Subject: Welding cobot on wheels, with its own table

Hello,

We sell welding equipment to job shops that make small steel batches. Many can't spare floor space for a fixed robot cell. We want a cobot welding cart with a perforated fixture table: roll it up, plug it in, teach a seam by hand and weld. We expect to sell 150 a year. The arm is to be our own design; gears, motors, power source and the like may be bought.

What it must do:
- Six-axis arm, 12 kg payload, MIG/MAG welding at 500 A and 40 % duty.
- Weld parts up to 700 x 900 mm and 250 mm high from above, without turning them.
- Return to a taught point within 0.2 mm.
- Carry 10 kN of parts and fixtures, spread over the table. The table top is to be no higher than 750 mm.
- The cart, without its arm, stays within 1.6 x 0.95 m on the floor. The whole station weighs under 600 kg.
- It must not tip with the arm stretched out to any side.
- An emergency stop is in reach wherever the operator stands.

It has to fit what our customers own: clamps for 28 mm holes at 100 mm pitch, tools to ISO 9409-1-50-4-M6, 300 mm wire spools of 15 kg, and a 400 V three-phase supply with a 32 A socket. It may draw 24 kW while the arc burns. Expect grinding dust, spatter and people close by, so ISO 10218 applies.

This is a mid-priced product. Cost counts, but not at the expense of a steady torch.

We have machining, press brakes, laser, welding, coating and assembly in house, and regular suppliers for castings, forgings, extrusions, mouldings, printed parts, springs and electronics.

Regards

# The design

**Where the table stands**

| Choice | Option | Result |
|---|---|---|
| Table | on the cart | 533 kg plus 10 kN is about 1,550 kg; four 200 kg castors carry 800. Rejected |
| | free-standing | only the cart rolls. Chosen |
| Arm's place | middle of the cart | far corner of the part 1,600 mm away. Rejected |
| | front, 168 mm from the edge | 1,113 mm. Chosen |
| Reducer | planetary, 3 arcmin play | 1.2 mm at 1,430 mm. Rejected |
| | strain wave | hollow, practically no play. Chosen |
| Torch cable | inside the arm | 32 mm cable, largest bore 25 mm. Rejected |
| | outside, in two swivelling eyes | Chosen |

The table is 800 x 1,000 mm, with 80 holes in its top. These distances hold with the cart centred and parked 100 mm from it.

**Reaching over a 250 mm part**

With the last axis upright, the torch's tip lies about 598 mm below the J5 axis, and its nozzle leans by 37.5°. Over a 250 mm part on the 650 mm table, J5 is then about 500 mm above J2. Links of 760 and 540 mm reach √(1,300² − 501²) = 1,200 mm, and 1,113 is needed. Links of 600 and 450 mm would reach only 923.

**What each joint has to hold**

The payload sits at the flange face, 1,430 mm from J2 when stretched. Estimated link masses are 11, 4.3, 4 and 3 kg from upper arm to wrist. J2 then holds 9.81 × (12×1.43 + 11×0.5 + 4.3×0.86 + 4×1.21 + 3×1.35) = 346 N m.

| Joint | At rest, N m | Rated / peak | Motor × ratio × 0.8 |
|---|---|---|---|
| J1 | none, axis upright | 450 / 550 | 4.7 × 120 |
| J2 | 346 | 450 / 550 | 4.7 × 120 |
| J3 | 118 | 175 / 250 | 2.2 × 100 |
| J4 | 28 | 44 / 80 | 0.56 × 100 |
| J5 | 17 | 44 / 80 | 0.56 × 100 |
| J6, load 100 mm off axis | 12 | 44 / 80 | 0.56 × 100 |

A load centred 100 mm ahead of the flange adds up to 12 N m. J2's brake holds 5 × 120 = 600 N m.

J4 also carries everything beyond it as a tilting moment: about 78 N m, or 90 with the load 100 mm ahead, and an estimated 172 in a hard stop. The small crossed roller bearing is rated at 90, so J4 gets a 185 N m one with the same gear and motor. That is only 8 % above an estimate: the stop's moment has to be worked out from the final masses, and J4 needs a larger bearing if it comes out higher.

**One cartridge, three sizes**

Gear, torque sensor, frameless motor, brake, encoders and driver form a cartridge that is built on the bench and pushed into its link. Gear, motor and brake are easier to buy than to make.

The casting holds the toothed ring through a thin aluminium sleeve with strain gauges. In J1 and J2 its waist is 1 mm thick at 109 mm mean diameter: 450,000 / (2π × 54.5² × 1) = 24 MPa of shear, enough to measure and far from yield. An 18-bit encoder on each output resolves 2π × 1,430 / 262,144 = 0.03 mm at full stretch. Dowels let a cartridge go back in one position only.

**Links without a die**

Each link is needed 150 times a year. The shoulder from solid would start as a 33 kg billet, and a die-casting die would be spread over too few pieces. Sand casting on cores gives 4 to 4.5 mm walls; seats, seams and holes are machined. Slanted openings give access to the wiring.

**A cart that stands still**

The chassis is 50 mm square tube. The arm stands on a plate between two 40 mm beams, on a pad faced after welding, with four M10 screws and two dowels. Under a plate only 280 mm long, a beam would take about 1,820 N at 550 N m plus the weight of arm and payload. Over its 657 mm span that is 235 N m, or 49 MPa: strong enough, but it would bend by about 0.5 mm. The pair would tilt by about 2 mrad, and a torch stretched to 1,430 mm would move by 3 mm. Deeper beams would be in the way of the opening door.

So the plate, 340 mm wide and 22.5 mm thick, runs from rail to rail and is welded to both. To tilt the arm, 250 mm of it must twist on each side of the base's screws. That takes 2 × 80,000 × 1.24 million / 250 = 794 million N mm per radian, or 794 N m per mrad. With the beams' 275 the tilt is 550 / 1,069 = 0.5 mrad, and the torch moves by about 0.7 mm.

Sideways, a castor may touch the floor only 280 mm from J1. The payload tips with 12 × 9.81 × 1.15 = 135 N m, and a 45 kg arm taken at half reach with 192. Against these 327 N m, about 238 kg of cart, centred, gives 654. A levelling foot under the middle cross rail steadies the cart; it is screwed up 10 mm for rolling.

**Ten kilonewtons on a plate full of holes**

The 19.5 mm top alone, at a row of holes, has a section modulus of (800 − 8 × 32) × 19.5² / 6 = 34,500 mm³. The load gives 10,000 × 1,000 / 8 = 1.25 million N mm, so 36 MPa. Ribs and 200 mm skirts add stiffness and side clamping. If the floor leaves the table on two legs, each takes 6.2 kN: 6 MPa in the tube and at most about 47 MPa in the corner plate above it. The bought feet are ordered for 10 kN each.

**How the pieces are made**

| Pieces | Material | Process |
|---|---|---|
| Base and five links | aluminium A356 | sand cast, machined |
| Six link covers | PC-ABS | moulded, 2.5 mm wall, 1.2° draft |
| Torque sensors | aluminium 7075-T6 | turned, drilled |
| Rotor shafts, output tubes | steel C45 | turned, ground |
| Hub, flange, torch bracket | aluminium 6061-T6 | turned or milled |
| Frame, table legs | S235 tube | sawn, welded |
| Cabinet skins | steel DC01, 1.5 mm | laser cut, bent where needed |
| Table top, skirts, ribs | S355 plate | cut, welded, then faced and bored |
| Feeder frame | S235 tube | bent, welded |
| Tie arms, cable bushes | PA12 | printed |

Bought: welding source, controller, cooler parts, torch, wire drive, pendant, castors, bearings and fasteners.

**Wires, water and the torch cable**

Loose fine-stranded wires run from driver to driver through the hollow joints, held on both sides of each, so the twist spreads along the wire and not into a plug. The torch cable makes one turn of 165 mm radius on the deck, then slides through the two eyes. A splash wall keeps pump, tank and radiator apart from the distribution box and source. Each hose and lead to the feeder passes the deck in its own gland.

**Building and servicing it**

The arm is built from the shoulder outward: cartridge, next link and its screws, with the wires laid link by link and the covers last. The cabinet is welded and coated, fitted from its open sides, then closed. Two side panels unscrew for service. The front door needs about 650 mm of clear floor, so the cart is first rolled back from the table.

**Against the brief**

- 12 kg payload: met at rest on every joint; stops at full speed to be tested.
- 500 A at 40 %: met by the source's and torch's ratings; the wire drive's torch socket and the 1.5 kW cooler are to be tested.
- Part size: reach met when parked 100 mm away, 1,200 against 1,113 mm. From 470 mm away the far edge is out of reach. Seams that face away from the arm, and the torch cable's length there, are to be tested.
- 0.2 mm: to be tested, with the steadying foot down.
- Table load: met in the steel. Even a short rib that carried its 350 mm strip alone would see 328,000 / 4,800 = 68 MPa in its slotted section, and S355 yields at 355; the feet are to be tested. Height: met, 650 mm.
- Floor size: met, 1,420 x 856 mm with the castor pedals turned out.
- Mass: 533 kg estimated, or about 555 with a full spool and 6.5 l of coolant. That is met only if the estimate holds, so the first station must be weighed.
- Tipping: met on estimated masses; to be tested.
- Stops: met as long as the operator carries the pendant, which has a stop and 5 m of cable; a second stop sits at the rear. Once the pendant is laid down to load the table, the need is missed: fixed stops must be added round table and cart before release. Their number, places and wiring have to be worked out, and the model doesn't have them yet.
- Clamps, tools and spools: met on nominal sizes, though locking bolts made for 25 mm tops are to be tested in this 19.5 mm one, and a 300 mm spool clears the near rear post by only about 3 mm. The spool's tolerance and its play on the hub can use that up, so the hub must move forward.
- Supply: 32 A missed, 24 kW not shown. The source's 22 kW and up to 2 kW for controller and cooler just reach it, on estimates, so the draw has to be measured. The station draws 24,000 / (√3 × 400) = 35 A while the arc burns at 500 A. Over the duty cycle that heats like 22 A; whether the breakers hold is to be tested. The miss stays open even if they do: shall we hold the source somewhat below 500 A, or will your customers fit a larger socket?
- ISO 10218: not shown. A risk assessment for people close to arm and arc must be made before release, and contact forces and stopping distances are to be tested.
- Dust and spatter: to be tested. The cabinet's vents have no filters yet, and need them if grinding dust gets in.
- Cost: not costed. Moulds for six covers weigh on 150 sets a year.

Trade-offs that I accept:
- The arm's plate and beams still tilt at peak moment, and a torch stretched to 1,430 mm then moves by about 0.7 mm, so seams are taught in place. What such a movement does to a weld under way is still open, and has to be tried out. You put a steady torch before cost, so the plate has 23 kg more steel than its strength asks for.
- The torch cable limits the arm before its joints do, and the controller must keep the arm off cart and table.
- The 48 V feed gives 10 A without end. J2 at rated torque and speed takes at least 1,180 W, so such moves can last only seconds.

design.py (build123d, millimetres) builds the pieces and their assembly, and ends with product, the parts list, where each made piece names the folder of its shop programs. Its other words: bodies: what moves as one, the first standing still; joins: how the copies of a body hold; joints: a tree, each at 0 in the pose drawn; after: joints that move first; holds_by: the pair that keeps a setting, or hand, or load; loose: taken away before the rest moves; stops: copies that meet at the end of a range; couples: gears, screws, belts and cables; cables: drawn only; order: each copy with the way it comes from, and how far; show: about six seconds of the product at work; carries: the load of its use; yearly: how many are made in a year; spec: the ratings, loads, sizes and flows of such a product; drives: what moves each axis; tools: tool points with their payload; unit: two parts of one bought reducer or screw; harnesses: wires and cables with their ends, holds and runs, cut to length; tolerances: datums, sizes and fits that matter, by piece. Part 1 of 6:

FILE: design.py
"""Cobot welding cart: a six-axis 12 kg arm with MIG torch on a castered cabinet, with wire feeder and fixture table."""

import math
from collections import defaultdict

from build123d import *


class Sizes:
    """A set of named sizes."""

    def __init__(self, **sizes):
        self.__dict__.update(sizes)


class Drive(Sizes):
    """One size of joint cartridge. Its z runs rearward from the output face; the stations along it follow from the sizes."""

    def __init__(self, **sizes):
        super().__init__(**sizes)
        self.z_seat = self.bearing_w + self.sensor_front
        self.z_carrier = self.bearing_w + self.cup_l
        self.z_ring = self.z_carrier - self.ring_w
        self.z_shaft = self.z_ring + self.cam_web
        self.z_large = self.z_carrier + RECESS + SEAL_W + LIP
        self.z_stack = self.z_large + self.large_w + RACE_STOP + 1.2 + self.winding
        self.z_shield = self.z_stack + self.stack + self.winding + 2.5
        self.z_brake = self.z_shield + self.shield_t
        self.z_reader = self.z_brake + self.standoff
        self.z_encoder = self.z_reader - ENCODER_W - CHIP_GAP
        self.z_output = self.z_encoder + ENCODER_W - ENCODER_HUB
        self.z_board = self.z_reader + BOARD_T + BOARD_SPACER
        self.z_top = self.z_board + BOARD_T
        self.brake_w = self.z_encoder - 0.5 - self.z_brake
        self.z_hub = self.z_brake + self.brake_w - HUB_L
        self.flat = self.tail / 2 - HUB_FLAT
        self.tube_end = self.tube - 1
        self.tube_flat = self.tube_end / 2 - TUBE_FLAT


class End(Sizes):
    """One end of a link. Unless it says otherwise: how far its cartridge is turned, where its zero hole lies, and that its web has no tie mount."""

    turn, mark, mark_side, tie = 0, 4, 1, None


# ---------------------------------------------------------------- arm
J2_HEIGHT, UPPER_ARM, FOREARM, WRIST_OFFSET, FLANGE_REACH = 288, 760, 540, 150, 130
POSE = (5.5, 32.7, 79, 0, 68.3, 0)
RANGES = (175, 170, 165, 175, 175, 175)
SPEEDS = (120, 120, 180, 235, 240, 240)
PAYLOAD_KG = 12
SEAM = 1  # gap between two links
PLAY, SLIDE, PRESS, RACE_FIT, BOND = 0.04, 0.1, 0.02, 0.01, 0.03  # on the diameter: pilots, a cartridge in its casting, tight pilots under screws, ball bearings, seats with retaining compound
TUBE_FIT = 0.018  # an output tube in its roller bearing: m5
FINE_FIT = 0.01  # play on the diameter of the pilots that centre a gear set, and of the seats on which a bearing floats
CLEAR = {2.5: 2.9, 3: 3.4, 4: 4.5, 5: 5.5, 6: 6.6, 8: 9, 10: 11}
HEAD = {2.5: 4.5, 3: 5.5, 4: 7, 5: 8.5, 6: 10, 8: 13, 10: 16}
KEY = {2.5: 2, 3: 2.5, 4: 3, 5: 4, 6: 5, 8: 6, 10: 8}
PITCH = {2.5: 0.45, 3: 0.5, 4: 0.7, 5: 0.8, 6: 1, 8: 1.25, 10: 1.5, 12: 1.75, 20: 2.5}

# Joint cartridges: strain wave gear, torque sensor, frameless motor, brake, two encoders and driver
# "rated" is the motor's torque through the gear at 80 %, "amps" the phase current for it. The arm's screws are class 12.9 with a patch that locks and seals them;
# the faces of each cartridge's flange lie in sealant, and the gears are packed with grease
BOLTS, BOLT_START, RING_HOLES = 8, 22.5, 16  # every loaded screw circle; a toothed ring comes with twice the holes
SHIM_T, HUB_L, HUB_FLAT, TUBE_FLAT = 0.15, 9, 0.6, 0.25
TIES, TIE_START, CAM_SCREWS, BRAKE_START = 4, 45, 4, 60
SENSOR_LEAD, BRAKE_LEAD, MOTOR_LEAD, ENCODER_LEAD = LEADS = 90, 180, 270, 295  # where each lead runs, round the axis
RECESS, SEAL_W, LIP, RACE_STOP, SPIGOT, V_RING_W, V_RING_STRETCH = 1.5, 4, 2, 1, 1.2, 5, 2
ENCODER_W, ENCODER_HUB, SET_M, SET_L, CHIP_GAP, AIR_GAP = 8.5, 4, 2.5, 4, 1.5, 0.5
BOARD_T, BOARD_SPACER, LEAD_HOLE, LEAD_SLOT = 1.6, 3, 4.5, 7
TIE_ARM_W, TIE_ARM_T, TIE_ARM_TIP, TIE_FINGER, TIE_POST, TIE_POST_STUD = 7, 3, 3.2, (4, 8), 10, 10
BUNG_BORE, BUNG_L = 3, 6  # grips the flange's wires in the last output tube
FILLER_T = 0.5  # soft gap filler round gear and motor: it takes their heat to the casting, and no torque past the sensor
# The post holds the heat plate 2.5 mm over the board, so that the bridge's 1 mm high FETs squeeze the soft pad by a quarter
HEAT_POST, HEAT_SCREWS, HEAT_PLATE_T, HEAT_PAD = (46, 54, 20, 36.7), ((50.5, -6), (50.5, 6)), 4, (15, 37, -7, 9, 2)  # x0, x1, width, height; x0, x1, y0, y1, thickness
SNAP_T, SNAP_W, SNAP_SLOT, SNAP_DEEP, SNAP_PLAY = 1.5, 2.3, 1.6, 0.75, 0.03  # lugless snap rings, as thin-section bearings need them
BALL_BEARINGS = {"6802": (15, 24, 5, 7), "6805": (25, 37, 7, 21), "6806": (30, 42, 7, 25), "6810": (50, 65, 7, 52), "6812": (60, 78, 10, 104)}  # bore, outside, width, grams
# "rings": the output encoder's outside, the motor encoder's inside and outside; "chain": the nets on the pins of the daisy chain's sockets; the spare one has no wire
BIG_BOARD = Sizes(name="Driver board 90", d=90, hole=28, pcd=82, notch=39, loop=33, pegs=((6.1, -26.8), (27.9, -26.8)), rings=(44, 51, 65),
                  chain=("+48V", "+48V", "STO1", "CANH", "SPARE", "GND", "GND", "STO2", "CANL", "PE"))
SMALL_BOARD = Sizes(name="Driver board 68", d=68, hole=14, pcd=60, notch=28, loop=28, pegs=(), rings=(30, 38, 52),
                    chain=("+48V", "STO1", "CANH", "SPARE", "GND", "STO2", "CANL", "PE"))
ENCODER_PINS, GAUGE_PINS = ("+5V", "GND", "SCK", "MISO", "MOSI", "CS1", "CS2"), ("+3V3", "SGP1", "SGN1", "SGP2", "SGN2", "GND")
TOOL_PINS, KEY_PINS = ("+24V", "TOOLA", "GND", "TOOLB"), ("GND", "KEY1", "KEY2")
LARGE = Drive(size=40, head="40", ratio=120, rated=450, peak=550, pitch_d=101.6, ring_d=135, ring_w=17, ring_pcd=120,
              pilot=108, m=6, cup_m=8, cup_l=45.6, boss=64, boss_t=8, cup_bore=32, cup_pcd=50,
              bearing_w=26, inner_d=114, body_d=132, spigot=120, tilt_nm=600, flange_d=160, flange_pcd=148, flange_t=7, out_pcd=78,
              out_m=8, web=9, boss_l=14, jacket=141.5, sensor_front=6, sensor_rear=9, waist=1,
              tube=30, bore=25, collar=39, collar_t=4, small="6806", small_d=42, small_w=7, large="6812", large_bore=60, large_d=78, large_w=10,
              cam_d=70, cam_pcd=56, cam_m=4, cam_web=5, motor_d=100, stack=30, winding=6, gap_d=75, rotor_bore=56, rim=2.5, slots=24,
              motor_nm=4.7, rpm=2400, lead=2.1, motor_wire="AWG16", phases="UVWUVW", amps=23, leads=(90, 65, 80, 110, 55),
              can_d=107, carrier_t=10, shield_t=5, tie_pcd=115, tie_m=4, tail=38, brake_d=74, brake_nm=5, brake_m=3, standoff=28, board=BIG_BOARD,
              lengths=Sizes(out=20, flange=25, cup=20, ring=35, cam=12, tie=65, brake=20),
              grams=Sizes(ring=850, cup=340, cam=380, outer=900, inner=1650, stator=830, rotor=360, brake=430))
MEDIUM = Drive(size=32, head="32", ratio=100, rated=175, peak=250, pitch_d=81.3, ring_d=110, ring_w=14, ring_pcd=100,
               pilot=88, m=5, cup_m=5, cup_l=37.8, boss=52, boss_t=7, cup_bore=26, cup_pcd=40,
               bearing_w=24, inner_d=80, body_d=106, spigot=88, tilt_nm=310, flange_d=134, flange_pcd=123, flange_t=6, out_pcd=66,
               out_m=6, web=7, boss_l=12, jacket=117.5, sensor_front=5, sensor_rear=7, waist=0.8,
               tube=25, bore=20, collar=34, collar_t=3, small="6805", small_d=37, small_w=7, large="6810", large_bore=50, large_d=65, large_w=7,
               cam_d=58, cam_pcd=48, cam_m=4, cam_web=4, motor_d=85, stack=21, winding=5.5, gap_d=63, rotor_bore=46, rim=2.2, slots=18,
               motor_nm=2.2, rpm=3000, lead=2.1, motor_wire="AWG16", phases="UVW", amps=13.5, leads=(90, 60, 65, 95, 55),
               can_d=90, carrier_t=9, shield_t=6.5, tie_pcd=96, tie_m=3, tail=32, brake_d=68, brake_nm=2.5, brake_m=3, standoff=23, board=BIG_BOARD,
               lengths=Sizes(out=16, flange=20, cup=16, ring=30, cam=10, tie=55, brake=16),
               grams=Sizes(ring=445, cup=178, cam=200, outer=820, inner=720, stator=440, rotor=195, brake=270))
SMALL = Drive(size=20, head="20", ratio=100, rated=44, peak=80, pitch_d=50.8, ring_d=70, ring_w=7.5, ring_pcd=62,
              pilot=55, m=3, cup_m=3, cup_l=28.8, boss=32, boss_t=4.5, cup_bore=16, cup_pcd=24,
              bearing_w=17, inner_d=51, body_d=70, spigot=55, tilt_nm=90, flange_d=87, flange_pcd=80, flange_t=5, out_pcd=42,
              out_m=4, web=6, boss_l=9, jacket=76.5, sensor_front=4, sensor_rear=5, waist=0.6,
              tube=15, bore=12, collar=21, collar_t=3, small="6802", small_d=24, small_w=5, large="6806", large_bore=30, large_d=42, large_w=7,
              cam_d=35, cam_pcd=29.5, cam_m=2.5, cam_web=2, motor_d=50, stack=19, winding=4, gap_d=35, rotor_bore=26, rim=1.6, slots=18,
              motor_nm=0.56, rpm=4000, lead=1.4, motor_wire="AWG22", phases="UVW", amps=4.5, leads=(80, 60, 53, 85, 45),
              can_d=54.5, carrier_t=8, shield_t=4, tie_pcd=61, tie_m=3, tail=20, brake_d=52, brake_nm=0.7, brake_m=2.5, standoff=21, board=SMALL_BOARD,
              lengths=Sizes(out=12, flange=16, cup=10, ring=20, cam=6, tie=50, brake=12),
              grams=Sizes(ring=130, cup=56, cam=55, outer=290, inner=220, stator=147, rotor=65, brake=130))
# Forearm, wrist and payload hang on J4: 78 N m at rest and 172 in a stop. So its gear and motor have a wider bearing and sensor flange
WIDE = Drive(**{**vars(SMALL), "head": "20 wide", "inner_d": 70, "body_d": 82, "spigot": 76, "tilt_nm": 185, "flange_d": 100, "flange_pcd": 92, "flange_t": 8.5, "jacket": 79,
                "lengths": Sizes(**{**vars(SMALL.lengths), "flange": 20}), "grams": Sizes(**{**vars(SMALL.grams), "outer": 320, "inner": 430})})

# A link lies along X with its side joints along Y. Each row is one section of its skin: x and y on the inside of the bend,
# x and y on the outside, the half width, how full the outer half is (55 is round) and where it is widest (50 is the middle).
SHOULDER_ROWS = ((-231.5, 98, -231.5, -98, 98, 55, 50), (-170, 94, -150, -97, 96, 55, 50), (-112, 89, -45, -95, 94, 55, 50), (-100, 89, 42, -83, 93, 59, 53),
                 (-95, 91, 88, -28, 93, 59, 53), (-92.5, 93, 92, 45, 92, 55, 50), (-92, 95.5, 92, 95.5, 92, 55, 50))
UPPER_ROWS = ((92, 96.5, -92, 96.5, 92, 55, 50), (92.5, 108, -92, 160, 91.5, 55, 50), (96, 119, -91, 218, 90, 58, 52), (101, 126, -58, 260, 87, 65, 54),
              (109, 131, 18, 269, 83, 65, 52), (126, 133, 100, 265, 76, 61, 50), (190, 133, 195, 260, 68, 58, 50), (285, 131, 285, 257, 64, 56, 50),
              (390, 128, 390, 254, 63, 55, 50), (510, 124, 510, 251, 63, 56, 50), (605, 119, 605, 248, 65, 59, 50), (656, 114, 690, 245, 69, 62, 50),
              (673, 106, 762, 240, 74, 64, 52), (679, 97, 816, 218, 77, 63, 53), (681.5, 87, 837, 162, 78, 57, 51), (682, 78.5, 838, 78.5, 78, 55, 50))
ELBOW_ROWS = ((78, 77.5, -78, 77.5, 78, 55, 50), (78.5, 75, -78, 30, 78, 55, 50), (80, 73, -73, -25, 77, 57, 52), (83, 71, -42, -64, 76, 60, 54),
              (90, 69.5, 25, -74, 73, 60, 50), (125, 66, 115, -67, 66, 56, 50), (217.5, 58, 217.5, -58, 58, 55, 50))
FORE_ROWS = ((228, -58, 228, 58, 58, 55, 50), (320, -57, 320, 57, 57, 55, 50), (410, -56, 410, 57, 56, 56, 50), (468, -58, 490, 58, 56, 60, 50),
             (481, -64, 545, 56, 56, 64, 52), (485, -71, 583, 38, 55, 63, 54), (486.5, -81, 593, -20, 54, 57, 50), (487, -94.5, 593, -94.5, 53, 55, 50))
ROUND = 55
# The wrist is round about J6, a flat-topped head over a bulged body, and has a tapered boss toward J5. Its rows are its two ends; neck and bulge are x and diameter
WRIST_ROWS = ((53, 54.5, -53, 54.5, 53), (86, 51, 86, -51, 51))
WRIST_TOP, WRIST_CROWN, WRIST_EDGE, WRIST_NECK, WRIST_BULGE, WRIST_BOSS_TAPER, WRIST_BLEND = -61, 3, 4.5, (-26, 96), (28, 110), 9, 4

# A cover's seat is a slanted plane: it crosses the joint's axis at "at" and runs toward its tail. Along it: the tail's place and radius (if it is oval, across and along),
# the window (radius, its tail's place and radius) and the screws (along, to each side, length).
COVER_WALL, COVER_GAP, COVER_M, COVER_GRIP, COVER_BOSS, COVER_SINK, DECK_T, OVAL_ARC = 2.5, 0.6, 3, 5, 8.4, 6, 7, 138
GASKET_FREE, GASKET_T = 1.5, 1  # closed-cell EPDM foam, squeezed by a third
COVER_DRAFT, COVER_CORNER = math.tan(math.radians(1.2)), 1.2
LOWER_COVER = Sizes(name="Lower arm cover", at=(0, 213), heading=6.5, side=1, tail=(158, 59, 83), window=(64, 180, 28), screws=((-28, 73, 25), (68, 68, 20), (163, 49, 16)))
UPPER_COVER = Sizes(name="Upper arm cover", at=(760, 190), heading=167.5, side=-1, tail=(150, 44), window=(55, 135, 22),
                    screws=((-65, 0, 20), (-20, 60, 20), (56, 56, 20), (132, 36, 20)))
FORE_COVER = Sizes(name="Forearm cover", at=(540, 8), heading=161.5, side=-1, tail=(80, 42), window=(39, 66, 22),
                   screws=((-47, 0, 12), (-24, 41, 20), (22, 45, 20), (80, 31, 16)))
SHOULDER_COVER = Sizes(name="Shoulder cover", at=(0, -50), heading=197, side=1, tail=(72, 48), window=(57, 60, 30),
                       screws=((-76, 0, 20), (-20, 62, 20), (55, 44, 16), (103, 0, 16)))
ELBOW_COVER = Sizes(name="Elbow cover", at=(0, -30), heading=-14, side=-1, tail=(70, 42), window=(45, 60, 24), screws=((-62, 0, 20), (-10, 54, 20), (70, 33, 16)))
WRIST_COVER = Sizes(name="Wrist cover", at=(-12, -35), heading=-10, side=-1, tail=(32, 34), window=(27, 14, 26.5), screws=((-37, 19, 16), (44, 17, 12)))

# An end of a link either seats a cartridge or is screwed to the output of one
J4_LIP, J4_SPIGOT, J4_SPIGOT_L, HUB_D, HUB_W, HUB_POCKET, RADIAL_X, RADIAL_M, ACCESS_D = 104, 102, 32, 90, 20, 66, 205, 5, 12
SHOULDER_LINK = Sizes(rows=SHOULDER_ROWS, wall=4.5, covers=(SHOULDER_COVER,),
                      ends=(End(row=0, inward=(1, 0), drive=LARGE, seats=True, deep=4, turn=180),
                            End(row=-1, inward=(0, -1), drive=LARGE, seats=True, deep=4, turn=135)))
UPPER_LINK = Sizes(rows=UPPER_ROWS, wall=4.5, covers=(LOWER_COVER, UPPER_COVER),
                   ends=(End(row=0, inward=(0, 1), drive=LARGE, seats=False, deep=27), End(row=-1, inward=(0, 1), drive=MEDIUM, seats=True, deep=4, turn=315)))
ELBOW_LINK = Sizes(rows=ELBOW_ROWS, wall=4, covers=(ELBOW_COVER,),
                   ends=(End(row=0, inward=(0, -1), drive=MEDIUM, seats=False, deep=24, tie=(46, 180)),
                         End(row=-1, inward=(-1, 0), drive=WIDE, seats=True, deep=44.5, mouth=J4_LIP, mark=28)))
FORE_LINK = Sizes(rows=FORE_ROWS, wall=4.5, covers=(FORE_COVER,), ends=(End(row=-1, inward=(0, 1), drive=SMALL, seats=True, deep=16, mouth=92),))
WRIST_LINK = Sizes(rows=WRIST_ROWS, wall=4, covers=(WRIST_COVER,),
                   ends=(End(row=0, inward=(0, -1), drive=SMALL, seats=False, deep=4, tie=(30, 90)),
                         End(row=-1, inward=(-1, 0), drive=SMALL, seats=True, deep=3, mark_side=-1, turn=90)))
HUB_GROOVE = (86.8, 14.8, 17.6)  # for an O-ring 86 x 2, which closes the forearm
PILOT_L, FORE_THROAT, FORE_BULKHEAD, RADIAL_SINK, RADIAL_ODD = 4, 84, 6, 11.8, 7.5
J4_FACE = ELBOW_ROWS[-1][0] - ELBOW_LINK.ends[1].deep + SMALL.z_seat
RED_RING_D, RED_RING_W, GATE_FLAT, GATE_FLAT_W = 120, 10, 254.5, 18
BASE_D, BASE_TOP_D, BASE_H, BASE_RIM, BASE_HOLLOW, BASE_PCD, BASE_M, SCALLOP_D, DOWEL_PCD = 236, 196, 55.5, 14, 176, 216, 10, 21, 200
BASE_FLARE = 72
BASE_WASHER = (10.5, 20, 2)  # ISO 7089, 300 HV: it lies wholly on the rim, and spreads its screw's 28 kN (50 N m) to 130 MPa
BASE_FACE = BASE_H + SEAM + PILOT_L - LARGE.z_seat
TIE_MOUNT_H, TIE_SCREW, TIE_BOSS_H, TIE_SINK = 4, (0, 8), 7, 7.2  # cable tie mounts in the links, screwed on through a deck or web
MARK_D, MARK_DEEP = 3, 3  # a hole at each side of a joint's seam takes the mastering gauge when the joint is at zero
SOCKET_THREAD, SOCKET_PITCH = 25, 1.5  # M23 socket under the base

# Tool flange to ISO 9409-1-50-4-M6
BELL_D, BELL_X, TOOL_SPIGOT, TOOL_SPIGOT_L, TOOL_RECESS, TOOL_RECESS_L, TOOL_PCD, TOOL_M, TOOL_THREAD_L = 102, 87, 63, 6, 31.5, 6.2, 50, 6, 11
BELL_FACE = BELL_X - SEAM - WRIST_LINK.ends[1].deep + SMALL.z_seat
BELL_PORT_X, BELL_CAVITY, BELL_WEB, KEYPAD_FLAT, FACET_AT, FACET_LEAN = 112, 119, 14, 48.5, 48.4, 3

# Torch and its bracket, in the flange's frame: x along the last axis, z forward
ADAPTER_T, ADAPTER_GRIP, STRUT_T, STRUT_SCREWS, STRUT_FOOT, STRUT_HEEL, STRUT_END, STRUT_KNEE = 18, 11, 22, 16, 38, 12, 32, (72, 88)
TORCH_AT, TORCH_LEAN, TORCH_SEAT, CLAMP_W, CLAMP_L, CLAMP_H, CLAMP_SCREWS, CLAMP_TAIL = (282, 164), 15.5, 42, 64, 38, 26, (51, 18), (46, 64)
CLAMP_GRIP, LAP_ROW, STRUT_BEVEL, SPLIT = 15, 8, 2, 1
LAP_SCREWS, LAP_DOWELS = ([(x, side * z) for x, z in zip(CLAMP_TAIL, (LAP_ROW, -LAP_ROW))] for side in (1, -1))
FOOT_DOWELS, DOWEL_FLOAT, DOWEL_POSITION = ((14, -6), (-14, 6)), 0.5, 0.02
NECK_D, NECK_STRAIGHT, NECK_BEND, NECK_R, NECK_END, NOZZLE_L, HANDLE_L = 19, 159, 22, 150, 48, 92, 200
HANDLE_GROOVES, HANDLE_SCREW, NUT_FLUTES = ((-176, 34), (-166, 35), (-156, 36), (-146, 37), (-126, 45)), (4, -82), 16  # grooves: place and floor

# Holders that carry the torch cable on the arm: a worm-drive band straps a saddle onto a rubber liner, and an eye swivels on the saddle's stalk
CABLE_D, LINER_W, LINER_T, SADDLE_T, SADDLE_ARC = 32, 20, 2, 2, 120
BAND_W, BAND_T, WORM_CASE, WORM_D, WORM_KEY, WORM_HEAD_L = 9, 0.6, (20, 13, 4), 9, 7, 7  # to DIN 3017-1; the case's length, width and height
STALK_D, STALK_FOOT_D, STALK_FOOT_H, STALK_RIM, STALK_FLARE, STALK_FLOOR, BAND_SLOT = 8, 20, 18, 4, 28, 6, (10, 1.5)
HOLDER_M, SWIVEL_W, SWIVEL_H, SWIVEL_PIN, SWIVEL_HEAD, SWIVEL_THREAD_L, SWIVEL_LIFT = 4, 12, 24, (5, 10), (9, 4), 8, 0.5  # it turns on a shoulder screw
EYE_BORE, EYE_W, EYE_T, EYE_FLAT, EYE_SCREWS, EYE_EARS = 40, 12, 1.5, 1.6, 57, 68
BUSH_BORE, BUSH_MOUTH, BUSH_RIM, BUSH_L, BUSH_GAP = 35, 42, 45, 24, 12  # the cable slides in a slit, flared bush in each eye
EYE_RISE = SWIVEL_H + BUSH_RIM / 2 + 0.5
UPPER_BAND = Sizes(name="Upper", x=346, y=192.3, d=126.6, taper=0.1, turn=0, size="120-140", lock=-8, stalk=100, swivel=-68, lean=-8)
FORE_BAND = Sizes(name="Elbow", x=RADIAL_X, y=0, d=118.2, taper=0.85, turn=-6, size="110-130", lock=4, stalk=55, swivel=6, lean=1)

# ---------------------------------------------------------------- cart: x from its front, y from its near side, z from the floor
CART_AT, CART_L, CART_W, CHASSIS_Z, DECK_Z, UPSTAND_Z = (1270, 70), 1370, 740, 165, 708, 956
RAIL, POST, TUBE_WALL, SKIN, FLOOR_T, BAY, GAP = 50, 40, 3, 1.5, 3, 420, 2
BEND_R = 1.5
SILL_Z = CHASSIS_Z + RAIL
FLOOR_Z = SILL_Z + FLOOR_T
TOP_Z = DECK_Z - SKIN
REAR_X, REAR_POST_W, REAR_RAIL, REAR_RECESS, POST_CAP_H = CART_L - POST, 60, 25, 9, 8
FRONT_POST_X, CROSS_RAILS, DECK_LIP = 20, (BAY - RAIL / 2, 815), 14
POST_XS, ARM_BEAMS, FEEDER_BEAMS = (FRONT_POST_X, BAY - POST), (FRONT_POST_X, BAY - POST / 2), (770, 1080)
ARM_AT, ARM_PLATE_W, ARM_PLATE_T, ARM_HOLE = (168, CART_W / 2), CART_W - 2 * (SKIN + POST), 22.5, 60  # the plate runs from rail to rail, which steadies the arm
ARM_PAD_D, ARM_PAD_H = BASE_D - 4, SKIN + 0.5  # the arm stands on a bare pad that rises through the deck and is faced after welding; sealant closes the gap
CASTORS_AT = [(x, y) for x in (85, CART_L - 85) for y in (52, CART_W - 52)]
CASTOR_PLATE, CASTOR_HOLES, CASTOR_TURNS = (110, 96, 10), (80, 60), (20, 200, 15, 0)
CASTOR_D, CASTOR_W, CASTOR_H, CASTOR_TRAIL = 125, 37, 155, 38
# A post under the middle cross rail steadies the cart while the arm works. Its foot is screwed up by the gap for rolling; flange, nut plate and stud
STEADY_AT, STEADY_TUBE, STEADY_FLANGE, STEADY_NUT_T, STEADY_NUT_IN = (CROSS_RAILS[1] + RAIL / 2, 315), (80, 60), (100, 94, 6), 10, 8
STEADY_PAD, STEADY_GAP, STEADY_M, STEADY_KEY, STEADY_STUD = (70, 14), 10, 12, (17, 7), 50  # pad and hexagon: across and high
STEADY_Z = STEADY_PAD[1] + STEADY_GAP
DOOR_Y, DOOR_Z, DOOR_DEEP, DOOR_RELIEF, PIVOT, PIVOT_D, LUG_T = 42, (250, 668), 20, 4.5, (10, 24), 6, 6
PIVOT_HOLE, DOOR_SWING, TABLE_AWAY = 6.5, 137.8, 180  # the door opens until its face meets the shell, once cart and table are parted
LATCH_AT, LATCH_SIZE, LATCH_AXIS = (94, 450), (30, 104), 28
VENT_PITCH, VENT_L, VENT_W, VENT_SLANT = 16.5, 27, 5, 60
DOOR_VENTS, DOOR_VENT_ROWS, SIDE_VENTS, SIDE_VENT_ROWS, SIDE_VENT_X = 31, (314, 604), 20, (280, 321, 601, 642), 197
# Each side panel is flanged at both ends, up to the top rail, and along its foot, on which it stands
PANEL_XS, PANEL_TOP, PANEL_FLANGE, END_FLANGE_TOP, FOOT_FLANGE_XS = (BAY + GAP, REAR_X - GAP), DECK_Z - DECK_LIP - GAP, 16, TOP_Z - POST - GAP, (BAY + 40, REAR_X - 40)
PANEL_SCREWS = ((BAY + 12, 679), (REAR_X - 12, 679))
COOLER_XS, COOLER_ZS = (545, 1199), (270, 460)
SWITCH_AT, DISPLAY_AT, LEVEL_AT, DRAIN_AT, FANS_AT = (625, 485), (824, 495), (694, 400), (641, 261), ((879, 352), (1050, 352))
DRAIN_CAP_D, SWITCH_DEEP, SWITCH_GLANDS = 36, 100, (-16, 16)
DISPLAY_CUT, DISPLAY_PLAY, LEVEL_SLOT, FAN_BORE, FAN_PCD, FAN_D, FAN_T = (104, 44), 0.6, (10, 102), 146, 158, 168, 50
# Behind the panels: footprint (x0, x1, y0, y1) and height of each unit that is screwed to the floor
CONTROLLER, CONTROLLER_PORTS = (110, 350, 150, 600, 220), ((170, 335), (310, 200), (310, 480), (310, 560), (250, 570))  # arm, mains, source, pendant, stop
SOURCE, SOURCE_PORTS = (620, 1280, 400, 680, 240), ((900, 500), (700, 560), (1100, 440), (1000, 440))  # feeder, robot, mains, cooler
SOURCE_TERMINALS = ((900, 440), (700, 650))  # plus, return
TANK, TANK_PORTS, TANK_NECK, PROBE_AT = (560, 740, 30, 230, 190), ((715, 200), (715, 140)), (600, 200), (700, 70)
FILLER_AT, FILLER_THREAD, FILLER_TAIL, FILLER_L, PROBE_L = (700, 275), 40, 19, 50, 100
PUMP, PUMP_PORTS = (810, 990, 220, 320, 110), ((830, 245), (830, 295))
RADIATOR, RADIATOR_PORTS = (790, 1140, 54, 114, 230), ((930, 95), (1110, 95))
PORT_D, PORT_H, NUT_H, CLINCH_HOLE, RIVET_NUT_HOLE = 24, 12, 5, 8.7, 7
# One size of hose carries the pumped water and the gas. Tank, pump and radiator take it in push-in fittings, in G1/4 ports to ISO 228
HOSE_D, HOSE_BORE, HOSE_TAIL, FITTING_THREAD, FITTING_PITCH, FITTING_STUD, FITTING_STOP, FITTING_H = 10, 7, 10, 13.16, 1.337, 7, 3, 24
# The distribution box is let into the rear panel: its breakers are worked, and its terminals wired, from outside. Middle and size in y and z
BOX_AT, BOX_SIZE, BOX_DEEP, BOX_FLANGE, BOX_FLANGE_T, BOX_LID, BOX_FLAP = (285, 510), (200, 180), 90, 24, 3, 12, (110, 64, 14)
BOX_SCREWS = [(i * (BOX_SIZE[0] + BOX_FLANGE) / 2, j * BOX_SIZE[1] / 2) for i in (-1, 1) for j in (-1, 1)]
BOX_UNDER = {"mains": (-40, -70), "panel earth": (-80, -46), "frame earth": (-60, -18)}  # glands in its bottom: to the side of its middle, and how deep
BOX_BEHIND = {"to switch": (-25, -25), "from switch": (20, 20), "cooler": (-75, -40), "controller": (70, -20), "source": (70, 60)}  # and in its back
BREAKER_POLES, BREAKER_W = (3, 1, 1), 18
FRAME_EARTH_AT, POST_EARTHS = (35, 250), ((BAY - POST / 2, 300), (48, 540))  # on a rear post; on the far posts, for the service panel and the door
PANEL_EARTH_AT, DOOR_EARTH_AT, SERVICE_EARTH_AT = (1300, 330), (610, 540), (540, 370)
SERVICE_SCREWS, PANEL_LUG = ((BAY + 22, 233), (REAR_X - 22, 233)), (24, 28)
GLAND_BORES = {12: 6.3, 16: 10, 20: 7.9, 25: 15.8, 32: 16.7}  # as tightened
# The splash wall stands up to the beams. It shuts tank, pump and radiator off from distribution box and source, and their bay drains through the floor
SPLASH_PATH, SPLASH_H = ((560, 370), (1025, 370), (1025, 165), (1222, 165), (1222, 6)), 440
SPLASH_PORTS = ((1, 110, 485, 18), (1, 65, 530, 18), (1, 160, 470, 12), (0, 400, 590, 10))  # leg, how far along it, z and hole: to and from the switch, cooler's supply and alarm
FLOOR_DRAINS, FLOOR_DRAIN_D = ((660, 300), (880, 170), (1180, 120)), 12
DECK_PORTS = (((545, 400), 32), ((475, 245), 16), ((475, 280), 16), ((520, 140), 16), ((530, 180), 12), ((745, 640), 20))  # glands: welding lead, water, water, gas, control, pendant
PENDANT_COIL, COIL_D, COIL_TURNS = (570, 530), 200, 7
STOP_AT, STOP_THREAD = (600, 620), 22  # a second emergency stop, on the rear panel
FLOOR_PORTS = (((1255, 140), 25), ((500, 650), 32), ((500, 215), 16))  # mains, return lead, gas

# ---------------------------------------------------------------- wire feeder and pendant, from the feeder's near front foot of the frame on the deck
FEEDER_AT, FEEDER_L, FEEDER_W, FRAME_D, FRAME_WALL, FRAME_R = (705, 12), 530, 180, 22, 2, 35
SKID_D, SKID_R, SKID_COPE = 30, 45, FRAME_D + 0.25
FRAME_KNEE, HOOD_SLOPE, HANDLE_REACH, HOOD_L, HOOD_LIP, FOOT_H, FOOT_STUD = 233, 28, 315, 225, 18, 20, 18
FEEDER_FEET, WALL_Y, WALL_T = [(x, y) for x in (48, 435) for y in (44, 124)], 145, 3
FRONT_BOX_L, LID_Y, LID_ZS, LID_END = 68, 167, (53, 244), 93  # the box behind the sockets is shut on its far side by a lid under two of the drive's screws
WALL_OUTLINE = ((FRONT_BOX_L, 22), (490, 22), (490, 54), (542, 54), (520, 300), (400, 306), (190, 306), (FRONT_BOX_L, LID_ZS[1]))
DRIVE_AT, HUB_AT, EURO_AT, EURO_L, PLUG_L, ROLL_PITCH = (158, 108), (476, 274), (42, 116), 60, 190, (76, 40)  # a 300 mm spool on the hub clears the upstand
WIRE_Z, MOTOR_SCREWS = WALL_Y - EURO_AT[0], ((-44, 100), (36, 100))
ROLLS_AT = [(i * ROLL_PITCH[0] / 2, EURO_AT[1] - DRIVE_AT[1] + j * ROLL_PITCH[1] / 2) for i in (-1, 1) for j in (-1, 1)]
ROLL_KEEPER = ((16, 2), (42, 2), (70, -20), (70, -38), (44, -38))  # the arm that swings over each feed roll
TRAY_T, FRONT_PANEL, FRONT_APRON, FRONT_CORNER, SOCKET_L = 2, (74, 224), 82, 14, 26
TRAY_Z = FOOT_H + TRAY_T
FEEDER_SOCKETS = {"power": ((106, 160), 30), "control": ((146, 196), 16), "gas": ((154, 166), 12), "flow": ((88, 44), 12), "return": ((152, 54), 12),
                  "torch flow": ((136, 98), 12), "torch return": ((156, 126), 12)}
DRIVE_INLETS = {"power": FEEDER_SOCKETS["power"][0], "gas": (138, 163)}
TAILS_AT, TAIL_REACH = {"flow": 112, "return": 135}, 30  # where the torch's water tails leave its plug
TERMINAL_D, BOOT_BORE, BOOT_D, BOOT_LAP, BOOT_H, BOOT_L = 32, 31, 40, 12, 30, 75  # a rubber boot is stretched over each welding terminal's insulating collar, and covers the lug up to the lead's jacket
# The torch cable's spare loop winds down from the plug to a clip on the deck, in the cart's coordinates; the turn is listed as angle and height over the deck
LOOP_AT, LOOP_R, LOOP_TURN = (432, 222), 165, ((250, 114), (210, 112), (170, 110), (130, 102), (90, 80), (50, 46), (10, 23))
CLIP_ANGLE, CLIP_D, CLIP_W, CLIP_T, CLIP_SCREW = -30, CABLE_D + 6, 15, 1.6, 27
PENDANT_AT, PENDANT_LEAN = (140, 652), 12

# ---------------------------------------------------------------- table, system 28
TABLE_W, TABLE_L, TABLE_H, TABLE_SKIRT, GRID, GRID_HOLE, GRID_CHAMFER = 800, 1000, 650, 200, 100, 28, 2
TABLE_PLATE, TABLE_T = 20, 19.5  # as welded, and once its five faces are finished
RIB_T, RIB_SLOT, RIB_H, RIB_XS, RIB_YS = 8, 8.6, 120, (300, 500), (300, 700)
RIB_NOTCH, RIB_WEB = (50, 44), 40  # room for a clamping bolt behind the skirt's middle row
LEG_D, LEG_WALL, LEG_INSET, LEG_PLUG_T, LEG_M, FOOT_TOP, COLLAR_Z, COLLAR_H = 88.9, 4, 74, 20, 20, 50, 350, 62
# The pointer's foot stands in the block's recess (diameter and floor). Its neck, flange and sleeve: diameter, and height over that floor
POINTER_BLOCK, POINTER_RECESS, POINTER_NECK, POINTER_FLANGE, POINTER_SLEEVE = (124, 20), (78, 9), (48, 28), (76, 40), (24, 80)
POINTER_D, POINTER_H, POINTER_SEAT, POINTER_CONE, POINTER_PCD, POINTER_SINK = 19, 125, 50, (13, 32), 34, 4.5
EARTH_CLAMP_AT, LEAD_TIE = (450, 950), (62, 200)  # where the return lead is tied to a leg: angle and height


# ---------------------------------------------------------------- features
UP = (Align.CENTER, Align.CENTER, Align.MIN)
CUT = Mode.SUBTRACT


def polar(r, angle):
    return r * math.cos(math.radians(angle)), r * math.sin(math.radians(angle))


def circle_of(pcd, count=BOLTS, start=BOLT_START):
    return [polar(pcd / 2, start + 360 * k / count) for k in range(count)]


def corners(dx, dy, x=0, y=0):
    return [(x + i * dx / 2, y + j * dy / 2) for i in (-1, 1) for j in (-1, 1)]


def rounds(d, z0, z1, at=((0, 0),), mode=Mode.ADD, on=Plane.XY):
    """Bosses or holes of diameter d from z0 to z1 over a plane."""
    with Locations(*[on.location * Pos(x, y, min(z0, z1)) for x, y in at]):
        Cylinder(d / 2, abs(z1 - z0), align=UP, mode=mode)


def block(x0, x1, y0, y1, z0, z1, mode=Mode.ADD, on=Plane.XY):
    with Locations(on.location * Pos((x0 + x1) / 2, (y0 + y1) / 2, (z0 + z1) / 2)):
        Box(abs(x1 - x0), abs(y1 - y0), abs(z1 - z0), mode=mode)


def chamfered(profile):
    """A turned profile's corners (diameter, z, chamfer) as points (radius, z)."""
    points, spots = [], [Vector(p[0] / 2, p[1]) for p in profile]
    for k, p in enumerate(profile):
        here = spots[k]
        points += [here + (spots[i % len(spots)] - here).normalized() * p[2] for i in (k - 1, k + 1)] if len(p) > 2 else [here]
    return [(p.X, p.Y) for p in points]


def half_section(profile):
    with BuildSketch(Plane.XZ) as sketch:
        with BuildLine():
            Polyline(*chamfered(profile), close=True)
        make_face()
    return sketch.sketch


def outline(points, on=Plane.XY, radius=0):
    with BuildSketch(on) as sketch:
        with BuildLine():
            Polyline(*points, close=True)
        make_face()
        if radius:
            fillet(sketch.vertices(), radius)
    return sketch.sketch


def egg(on, head, along, tail):
    """Two circles, the first on the origin, joined by their tangents."""
    lean = math.degrees(math.acos((head - tail) / along))
    (ax, ay), (bx, by) = polar(head, lean), polar(tail, lean)
    with BuildSketch(on) as sketch:
        with BuildLine():
            ThreePointArc((ax, ay), (-head, 0), (ax, -ay))
            Line((ax, -ay), (along + bx, -by))
            ThreePointArc((along + bx, -by), (along + tail, 0), (along + bx, by))
            Line((along + bx, by), (ax, ay))
        make_face()
    return sketch.sketch


def bent_strip(path, thickness, z0, z1):
    """An upright sheet whose middle follows a path."""
    with BuildPart() as strip:
        with BuildSketch(Plane(path @ 0, (0, 0, 1), path % 0)), Locations(((z0 + z1) / 2, 0)):
            Rectangle(z1 - z0, thickness)
        sweep(path=path)
    return strip.part


def section(ax, ay, bx, by, half, full, mid):
    """The control polygon of one section of a link: four quarters."""
    a, b, up = Vector(ax, ay), Vector(bx, by), Vector(0, 0, half)
    m, inner, outer = a + (b - a) * (mid / 100), ROUND / 100, full / 100
    top = [a, a + up * inner, m + up + (a - m) * inner, m + up, m + up + (b - m) * outer, b + up * outer, b]
    return top + [Vector(p.X, p.Y, -p.Z) for p in top[-2::-1]]


def slopes_of(rows):
    """The steps between rows, and slopes at them with which the skin never overshoots."""
    steps = [math.sqrt(math.dist(p[:2], q[:2]) + math.dist(p[2:4], q[2:4])) for p, q in zip(rows, rows[1:])]
    rise = [[(b - a) / h for a, b in zip(p, q)] for p, q, h in zip(rows, rows[1:], steps)]
    return steps, [rise[0], *([2 * a * b / (a + b) if a * b > 0 else 0 for a, b in zip(p, q)] for p, q in zip(rise, rise[1:])), rise[-1]]


def inset(rows, wall):
    """The rows of the room inside a wall."""
    inner = []
    for k, (row, slope) in enumerate(zip(rows, slopes_of(rows)[1])):
        a, b = Vector(*row[:2]), Vector(*row[2:4])
        across = (b - a).normalized()
        ways = [across if k in (0, len(rows) - 1) else Vector(-dy, dx).normalized() for dx, dy in (slope[:2], slope[2:4])]
        to_a, to_b = (way * math.copysign(wall, way.dot(across)) for way in ways)
        inner.append(((a + to_a).X, (a + to_a).Y, (b - to_b).X, (b - to_b).Y, row[4] - wall, *row[5:]))
    return inner


def lofted(rows, wall=0):
    """A smooth solid through the rows' sections; with a wall, the room inside it."""
    rows = inset(rows, wall) if wall else rows
    steps, slopes = slopes_of(rows)
    nets = [section(*row) for row in rows]
    ways = [[(q - p) * 1000 for p, q in zip(net, section(*(v + s / 1000 for v, s in zip(row, slope))))] for net, row, slope in zip(nets, rows, slopes)]
    faces = [Face(Wire([Edge.make_bezier(*net[i:i + 4]) for i in (0, 3, 6, 9)])) for net in (nets[0], nets[-1])]
    for k, h in enumerate(steps):
        span = [nets[k], [p + w * (h / 3) for p, w in zip(nets[k], ways[k])], [p - w * (h / 3) for p, w in zip(nets[k + 1], ways[k + 1])], nets[k + 1]]
        faces += [Face.make_bezier_surface([net[i:i + 4] for net in span]) for i in (0, 3, 6, 9)]
    return Solid(Shell(faces)).fix()


def threads(d, at, z0, z1, on=Plane.XY, male=False, pitch=None):
    return [{"male": male, "d": d, "pitch": pitch or PITCH[d], "from": tuple(on.from_local_coords((x, y, z0))), "to": tuple(on.from_local_coords((x, y, z1)))}
            for x, y in at]


# ---------------------------------------------------------------- standard parts
def key_socket(across, top, depth):
    with BuildSketch(Plane.XY.offset(top - depth)) as sketch:
        RegularPolygon(across / 2, 6, major_radius=False)
    return sketch.sketch


def make_screw(d, length):
    with BuildPart() as screw:
        rounds(d, -length, 0)
        rounds(HEAD[d], 0, d)
        extrude(key_socket(KEY[d], d, 0.55 * d), d, mode=CUT)
    return screw.part


def make_button_screw(d, length):
    with BuildPart() as screw:
        revolve(half_section([(0, -length), (d, -length), (d, 0), (1.9 * d, 0), (1.9 * d, 0.12 * d), (0.85 * d, 0.55 * d), (0, 0.55 * d)]))
        extrude(key_socket(0.6 * d, 0.55 * d, 0.4 * d), d, mode=CUT)
    return screw.part


def make_sunk_screw(d, length):
    with BuildPart() as screw:
        revolve(half_section([(0, -length), (d, -length), (d, -0.62 * d), (2.24 * d, 0), (0, 0)]))
        extrude(key_socket(0.625 * d, 0, 0.4 * d), d, mode=CUT)
    return screw.part


def make_shoulder_screw():
    (d, length), (head, high) = SWIVEL_PIN, SWIVEL_HEAD
    with BuildPart() as screw:
        rounds(HOLDER_M, -SWIVEL_THREAD_L, -2)
        rounds(HOLDER_M - 1, -2, 0)
        rounds(d, 0, length)
        rounds(head, length, length + high)
        extrude(key_socket(2.5, length + high, 2), high, mode=CUT)
    return screw.part


def make_nut():
    with BuildPart() as nut:
        extrude(key_socket(7, 0, 0), 3.2)
        rounds(HOLDER_M, 0, 3.2, mode=CUT)
    return nut.part


def make_lock_nut():
    with BuildPart() as nut:
        extrude(key_socket(10, 0, 0), 5.2)
        rounds(9, 5.2, 7)
        rounds(6, 0, 7, mode=CUT)
    return nut.part


def make_clinch_nut():
    with BuildPart() as nut:
        revolve(half_section([(6, -0.9), (CLINCH_HOLE, -0.9), (CLINCH_HOLE, 0), (11, 0), (11, 4), (6, 4)]))
    return nut.part


def make_rivet_nut():
    """As set in a tube's wall, flush with its face."""
    d, back = RIVET_NUT_HOLE, -TUBE_WALL
    with BuildPart() as nut:
        revolve(half_section([(5.6, 0), (d + 2, 0), (d, -1), (d, back), (d + 2.4, back), (d + 2.4, back - 1.3),
                              (d, back - 1.3), (d, -10), (5, -10), (5, -4.5), (5.6, -4.5)]))
    return nut.part


def make_door_pin():
    with BuildPart() as pin:
        revolve(half_section([(0, 0), (PIVOT_D, 0, 0.5), (PIVOT_D, 12), (10.5, 12), (10.5, 13), (5, 15.6), (0, 15.6)]))
    return pin.part


def make_pin(d, length):
    with BuildPart() as pin:
        revolve(half_section([(0, 0), (d, 0, min(0.5, d / 10)), (d, length, min(0.5, d / 10)), (0, length)]))
    return pin.part


def make_sleeve(bore, d, length):
    with BuildPart() as sleeve:
        rounds(d, 0, length)
        rounds(bore, 0, length, mode=CUT)
    return sleeve.part


def ball_row(bore, d, width, play=0, mode=Mode.ADD):
    with Locations((0, 0, width / 2)):
        Torus((bore + d) / 4, (d - bore) / 7 + play, mode=mode)


def make_inner_race(bore, d, width):
    with BuildPart() as race:
        add(make_sleeve(bore, bore + 0.32 * (d - bore), width))
        ball_row(bore, d, width, 0.05, CUT)
    return race.part


def make_outer_race(bore, d, width):
    """With its balls and seals."""
    with BuildPart() as race:
        add(make_sleeve(bore + 0.32 * (d - bore) + 0.1, d, width))
        ball_row(bore, d, width)
    return race.part


def make_set_screw(d, length):
    with BuildPart() as screw:
        revolve(half_section([(0, -length), (d, -length, 0.3), (d, 0), (0, 0)]))
        extrude(key_socket(0.52 * d, 0, 0.6 * d), d, mode=CUT)
    return screw.part


def snap_groove(d, face, side):
    """The corners of a snap ring's groove: behind a bearing's face on a shaft (side 1), or before it in a bore (side -1)."""
    floor, far = d - 2 * side * SNAP_DEEP, face + side * (SNAP_T + SNAP_PLAY)
    return [(d + side, far), (floor, far), (floor, far - side * SNAP_SLOT), (d + side, far - side * SNAP_SLOT)]


def make_snap_ring(d, side):
    floor = d - 2 * side * SNAP_DEEP
    with BuildPart() as ring:
        add(make_sleeve(*sorted((floor, floor + 2 * side * SNAP_W)), SNAP_T))
        block(0, d, -3, 3, 0, SNAP_T, CUT)
    return ring.part


def make_tie_mount():
    with BuildPart() as mount:
        block(-4, 4, -5, TIE_SCREW[1], 0, 1.2)
        block(-3.5, 3.5, -2, 2, 0, TIE_MOUNT_H)
        block(-1.8, 1.8, -2, 2, 1.2, TIE_MOUNT_H - 1.2, CUT)
        rounds(8, 0, TIE_BOSS_H, [TIE_SCREW])
        rounds(3, 0, TIE_BOSS_H, [TIE_SCREW], CUT)
    return mount.part


def make_standoff(length, stud=4):
    with BuildPart() as post:
        extrude(key_socket(5, 0, 0), length)
        rounds(3, -stud, 0)
        rounds(3, length - 7, length, mode=CUT)
    return post.part


# ---------------------------------------------------------------- joint cartridge
def dowel_on(pcd, turn=0):
    """Each screw circle of a joint has one dowel, so that it goes together in one way and keeps its zero."""
    return circle_of(pcd, 1, turn)


def make_roller_outer(s):
    """Flanged outer ring of the crossed roller bearing, with its vee raceway."""
    mid, vee, gap, back = s.bearing_w / 2, s.bearing_w / 5, s.inner_d + 0.1, s.bearing_w - s.flange_t
    with BuildPart() as ring:
        revolve(half_section([(gap, 1), (s.body_d, 1, 0.5), (s.body_d, back), (s.flange_d - 0.4, back), (s.flange_d - 0.4, s.bearing_w),
                              (s.spigot + PRESS, s.bearing_w), (s.spigot + PRESS, s.bearing_w + SPIGOT, 0.3),
                              (max(s.pitch_d, gap) + 1, s.bearing_w + SPIGOT), (gap, s.bearing_w - 1), (gap, mid + vee + 0.05),
                              (gap + 2 * vee + 0.1, mid), (gap, mid - vee - 0.05)]))
        rounds(CLEAR[s.m], back, s.bearing_w, circle_of(s.flange_pcd), CUT)
    return ring.part


def make_roller_inner(s):
    """Inner ring with its row of rollers: the cup is screwed to its back and the next link to its face."""
    mid, vee = s.bearing_w / 2, s.bearing_w / 5
    with BuildPart() as ring:
        revolve(half_section([(s.cup_bore, 0, 0.5), (s.inner_d, 0, 0.5), (s.inner_d, mid - vee), (s.inner_d + 2 * vee, mid), (s.inner_d, mid + vee),
                              (s.inner_d, s.bearing_w - 1), (s.boss, s.bearing_w - 1), (s.boss, s.bearing_w - SHIM_T), (s.cup_bore, s.bearing_w - SHIM_T)]))
        rounds(s.out_m, 0, 2 * s.out_m, circle_of(s.out_pcd), CUT)
        rounds(s.m, 0, s.sensor_front, dowel_on(s.out_pcd), CUT)
        rounds(s.cup_m, s.bearing_w - 2.4 * s.cup_m, s.bearing_w, circle_of(s.cup_pcd), CUT)
    return ring.part


def make_friction_shim(s):
    """Its diamond coat lets the cup's small screw circle carry the peak torque."""
    with BuildPart() as shim:
        rounds(s.boss, s.bearing_w - SHIM_T, s.bearing_w)
        rounds(s.cup_bore + 0.1, 0, s.bearing_w, mode=CUT)
        rounds(CLEAR[s.cup_m], 0, s.bearing_w, circle_of(s.cup_pcd), CUT)
    return shim.part


def make_cup(s):
    d, wall, z = s.pitch_d - 0.2, 0.012 * s.pitch_d, s.bearing_w
    with BuildPart() as cup:
        revolve(half_section([(s.cup_bore, z, 0.3), (s.boss, z), (s.boss, z + 0.5), (d - wall, z + 0.5, 2), (d - wall, s.z_ring - 1),
                              (d, s.z_ring), (d, s.z_carrier), (d - 3 * wall, s.z_carrier),
                              (d - 3 * wall, z + 0.5 + wall, 1.6), (s.boss, z + 0.5 + wall), (s.boss, z + s.boss_t), (s.cup_bore, z + s.boss_t)]))
        rounds(CLEAR[s.cup_m], z, z + s.boss_t, circle_of(s.cup_pcd), CUT)
    return cup.part

def make_toothed_ring(s):
    front, back, pilot = s.z_ring, s.z_carrier, s.pilot - 2 * FINE_FIT
    with BuildPart() as ring:
        revolve(half_section([(s.pitch_d, front - SPIGOT), (pilot, front - SPIGOT, 0.3), (pilot, front), (s.ring_d, front, 0.5),
                              (s.ring_d, back, 0.5), (pilot, back), (pilot, back + SPIGOT, 0.3), (s.pitch_d, back + SPIGOT)]))
        rounds(CLEAR[s.m], front, back, circle_of(s.ring_pcd, RING_HOLES), CUT)
    return ring.part


def make_wave_generator(s):
    d, back = 0.964 * s.pitch_d - 0.4, s.z_carrier - 0.3
    with BuildPart() as cam:
        revolve(half_section([(s.tube + 6, s.z_ring), (d, s.z_ring, 0.4), (d, back), (0.89 * s.pitch_d, back),
                              (0.89 * s.pitch_d, back - 2), (0.79 * s.pitch_d, back - 2), (0.79 * s.pitch_d, back),
                              (s.cam_d, back, 0.4), (s.cam_d, s.z_shaft), (s.tube + 6, s.z_shaft)]))
        rounds(CLEAR[s.cam_m], s.z_ring, s.z_shaft, circle_of(s.cam_pcd, CAM_SCREWS, 0), CUT)
    return cam.part


def sensor_profile(s):
    waist, rear = s.pilot + 2 * s.waist, s.z_ring - s.sensor_rear
    recess = [(s.pilot, s.bearing_w + RECESS), (s.spigot, s.bearing_w + RECESS)] if s.spigot > s.pilot else []
    return [(s.spigot, s.bearing_w, 0.3), (s.flange_d - SLIDE, s.bearing_w, 0.3), (s.flange_d - SLIDE, s.z_seat, 0.5), (waist, s.z_seat),
            (waist, rear), (s.ring_d, rear), (s.ring_d, s.z_ring, 0.5), (s.pilot, s.z_ring, 0.3), *recess]


def make_torque_sensor(s):
    """A thin-waisted sleeve through which the casting holds the toothed ring: the whole joint torque twists the waist, and gives 0.6 to 0.9 mV/V when rated."""
    with BuildPart() as sensor:
        revolve(half_section(sensor_profile(s)))
        rounds(CLEAR[s.m], s.bearing_w, s.z_seat, circle_of(s.flange_pcd), CUT)
        rounds(s.m, s.bearing_w, s.z_seat, dowel_on(s.flange_pcd), CUT)
        rounds(s.m, s.z_ring - s.sensor_rear, s.z_ring, circle_of(s.ring_pcd), CUT)
        rounds(LEAD_HOLE, s.z_ring - s.sensor_rear, s.z_ring, circle_of(s.ring_pcd, 1, SENSOR_LEAD), CUT)
    return sensor.part


def make_gauge(s):
    """A foil band with its solder tab and two full bridges; each has four shear gauges a quarter turn apart, which cancels cross force and the gear's oval."""
    waist, z = s.pilot + 2 * s.waist, s.z_seat + 0.6
    with BuildPart() as foil:
        rounds(waist + 0.8, z, z + 9)
        block(-3, 3, 0, s.ring_pcd / 2 + 1.2, z, z + 1.5)
        rounds(waist, z, z + 9, mode=CUT)
    return foil.part


def make_gap_filler(s):
    with BuildPart() as filler:
        rounds(s.ring_d + 2 * FILLER_T, s.z_ring, s.z_carrier + s.carrier_t)
        rounds(s.ring_d, 0, s.z_top, mode=CUT)
    return filler.part


def tube_seats(s):
    """Ground in one chucking: diameter and ends of the seats of roller bearing, cup and floating ball bearings."""
    cup = s.bearing_w - 1
    return [(s.cup_bore + TUBE_FIT, 0, cup), (s.cup_bore - FINE_FIT, cup, s.bearing_w + s.boss_t),
            (s.tube - FINE_FIT, s.bearing_w + s.boss_t + 2, s.z_shaft + 2 * s.small_w + 1)]


def tube_profile(s, stock=0):
    seats, end = [(round(d + stock, 1) if stock else d, z) for d, *ends in tube_seats(s) for z in ends], s.z_encoder + ENCODER_W
    return [(s.bore, -s.collar_t, 0.5), (s.collar - PLAY, -s.collar_t, 0.5), (s.collar - PLAY, 0), *dict.fromkeys(seats),
            (s.tube - 0.2, seats[-1][1] + 1), (s.tube - 0.2, s.z_output), (s.tube_end - PLAY, s.z_output), (s.tube_end - PLAY, end, 0.2), (s.bore, end)]


def make_output_tube(s):
    """Centres the next link, carries the wires and brings the output's angle back to its encoder."""
    with BuildPart() as tube:
        revolve(half_section(tube_profile(s)))
        block(s.tube_flat, s.tube, -s.tube, s.tube, s.z_output, s.z_top, CUT)  # for the encoder ring's set screw
    return tube.part


def shaft_seats(s):
    """Ground: diameter and ends of the hardened land, on which the cam sits and the seal runs, and of the fixed bearing's seat."""
    return [(s.cam_d - PLAY, s.z_shaft, s.z_large - 3), (s.large_bore + RACE_FIT, s.z_large, s.z_stack - 1)]


def shaft_profile(s, stock=0):
    (land, _, ramp), (seat, _, step) = shaft_seats(s)
    flange, rotor, end, races = s.z_large - 0.5, s.z_stack + s.stack + 1, s.z_encoder + ENCODER_HUB, s.z_shaft + 2 * s.small_w
    return [(s.small_d - RACE_FIT, s.z_shaft, 0.3), (land + stock, s.z_shaft, 0.3), (land + stock, ramp), (land - 1.2, flange),
            (s.large_bore + 2.6, flange), (s.large_bore + 2.6, s.z_large), (seat + stock, s.z_large),
            (seat + stock, step, 0.5), (s.rotor_bore - PLAY, step),
            (s.rotor_bore - PLAY, rotor, 0.5), (s.tail - PLAY, rotor), (s.tail - PLAY, end, 0.3),
            (s.tube + 1.5, end), (s.tube + 1.5, rotor - 3), (s.small_d - 3, rotor - 3), (s.small_d - 3, races), (s.small_d - RACE_FIT, races)]


def shaft_groove(s):
    return snap_groove(s.large_bore, s.z_large + s.large_w, 1)


def cam_thread(s):
    return s.lengths.cam - s.cam_web + 1.2


def make_rotor_shaft(s):
    with BuildPart() as shaft:
        revolve(half_section(shaft_profile(s)))
        revolve(half_section(shaft_groove(s)), mode=CUT)
        block(s.flat - PLAY / 2, s.tail, -s.tail, s.tail, s.z_hub, s.z_top, CUT)  # drives the brake's hub, which lies between its end and the encoder ring
        rounds(s.cam_m, s.z_shaft, s.z_shaft + cam_thread(s), circle_of(s.cam_pcd, CAM_SCREWS, 0), CUT)
        rounds(s.cam_m - PITCH[s.cam_m], s.z_shaft, s.z_shaft + cam_thread(s) + 3 * PITCH[s.cam_m], circle_of(s.cam_pcd, CAM_SCREWS, 0), CUT)
    return shaft.part


def carrier_profile(s):
    z, stop, room = s.z_carrier, s.z_large + s.large_w, s.motor_d - 2 * s.rim + 1
    return [(s.pilot, z, 0.3), (s.ring_d, z, 0.3), (s.ring_d, z + s.carrier_t, 0.3), (s.can_d, z + s.carrier_t),
            (s.can_d, s.z_shield, 0.3), (s.motor_d, s.z_shield, 0.4), (s.motor_d, s.z_stack), (room, s.z_stack),
            (room, stop + RACE_STOP), (s.large_d - 3, stop + RACE_STOP), (s.large_d - 3, stop), (s.large_d + BOND, stop),
            (s.large_d + BOND, z + RECESS, 0.4), (s.pilot, z + RECESS)]


def carrier_groove(s):
    return snap_groove(s.large_d, s.z_large, -1)


def make_stator_carrier(s):
    with BuildPart() as carrier:
        revolve(half_section(carrier_profile(s)))
        revolve(half_section(carrier_groove(s)), mode=CUT)
        for d, at in ((CLEAR[s.m], circle_of(s.ring_pcd)), (s.tie_m, circle_of(s.tie_pcd, TIES, TIE_START)), (LEAD_HOLE, circle_of(s.ring_pcd, 1, SENSOR_LEAD))):
            rounds(d, s.z_carrier, s.z_carrier + s.carrier_t, at, CUT)
    return carrier.part


def shield_profile(s):
    d, nose = s.tie_pcd + HEAD[s.tie_m] + 1.5, s.z_shield - SPIGOT
    return [(s.tail + 3, nose), (s.motor_d - PLAY, nose, 0.3), (s.motor_d - PLAY, s.z_shield),
            (d, s.z_shield, 0.3), (d, s.z_brake, 0.3), (s.tail + 3, s.z_brake, 0.3)]


def winding_radius(s):
    return (s.motor_d + s.gap_d) / 4


def shield_slots(s):
    """Angle and inner end of the slots for the motor's and the sensor's leads."""
    return (MOTOR_LEAD, min(winding_radius(s), lead_radius(s))), (SENSOR_LEAD, s.can_d / 2 + LEAD_SLOT / 2)


def lead_slot(angle, start, z0, z1):
    on = Plane.XY.rotated((0, 0, angle))
    rounds(LEAD_SLOT, z0, z1, [(start, 0)], CUT, on)
    block(start, start + 40, -LEAD_SLOT / 2, LEAD_SLOT / 2, z0, z1, CUT, on)


def brake_screws(s):
    return circle_of(s.brake_d - 7, 3, BRAKE_START)


def make_end_shield(s):
    nose = s.z_shield - SPIGOT
    with BuildPart() as shield:
        revolve(half_section(shield_profile(s)))
        for d, at in ((CLEAR[s.tie_m], circle_of(s.tie_pcd, TIES, TIE_START)), (s.brake_m, brake_screws(s)), (3, circle_of(s.board.pcd, 3, 0))):
            rounds(d, nose, s.z_brake, at, CUT)
        if s is LARGE:
            rounds(3, nose, s.z_brake, HEAT_SCREWS, CUT)
        for angle, start in shield_slots(s):
            lead_slot(angle, start, nose, s.z_brake)
    return shield.part


def make_stator(s):
    with BuildPart() as stack:
        rounds(s.motor_d - PLAY, s.z_stack, s.z_stack + s.stack)
        chamfer(stack.edges().filter_by(GeomType.CIRCLE), 0.3)
        rounds(s.gap_d, s.z_stack, s.z_stack + s.stack, mode=CUT)
        with Locations((0, 0, s.z_stack)), PolarLocations(s.gap_d / 2, s.slots):
            Box(2.4, 1.2, s.stack, align=UP, mode=CUT)
    return stack.part


def lead_radius(s):
    return s.board.notch + 3
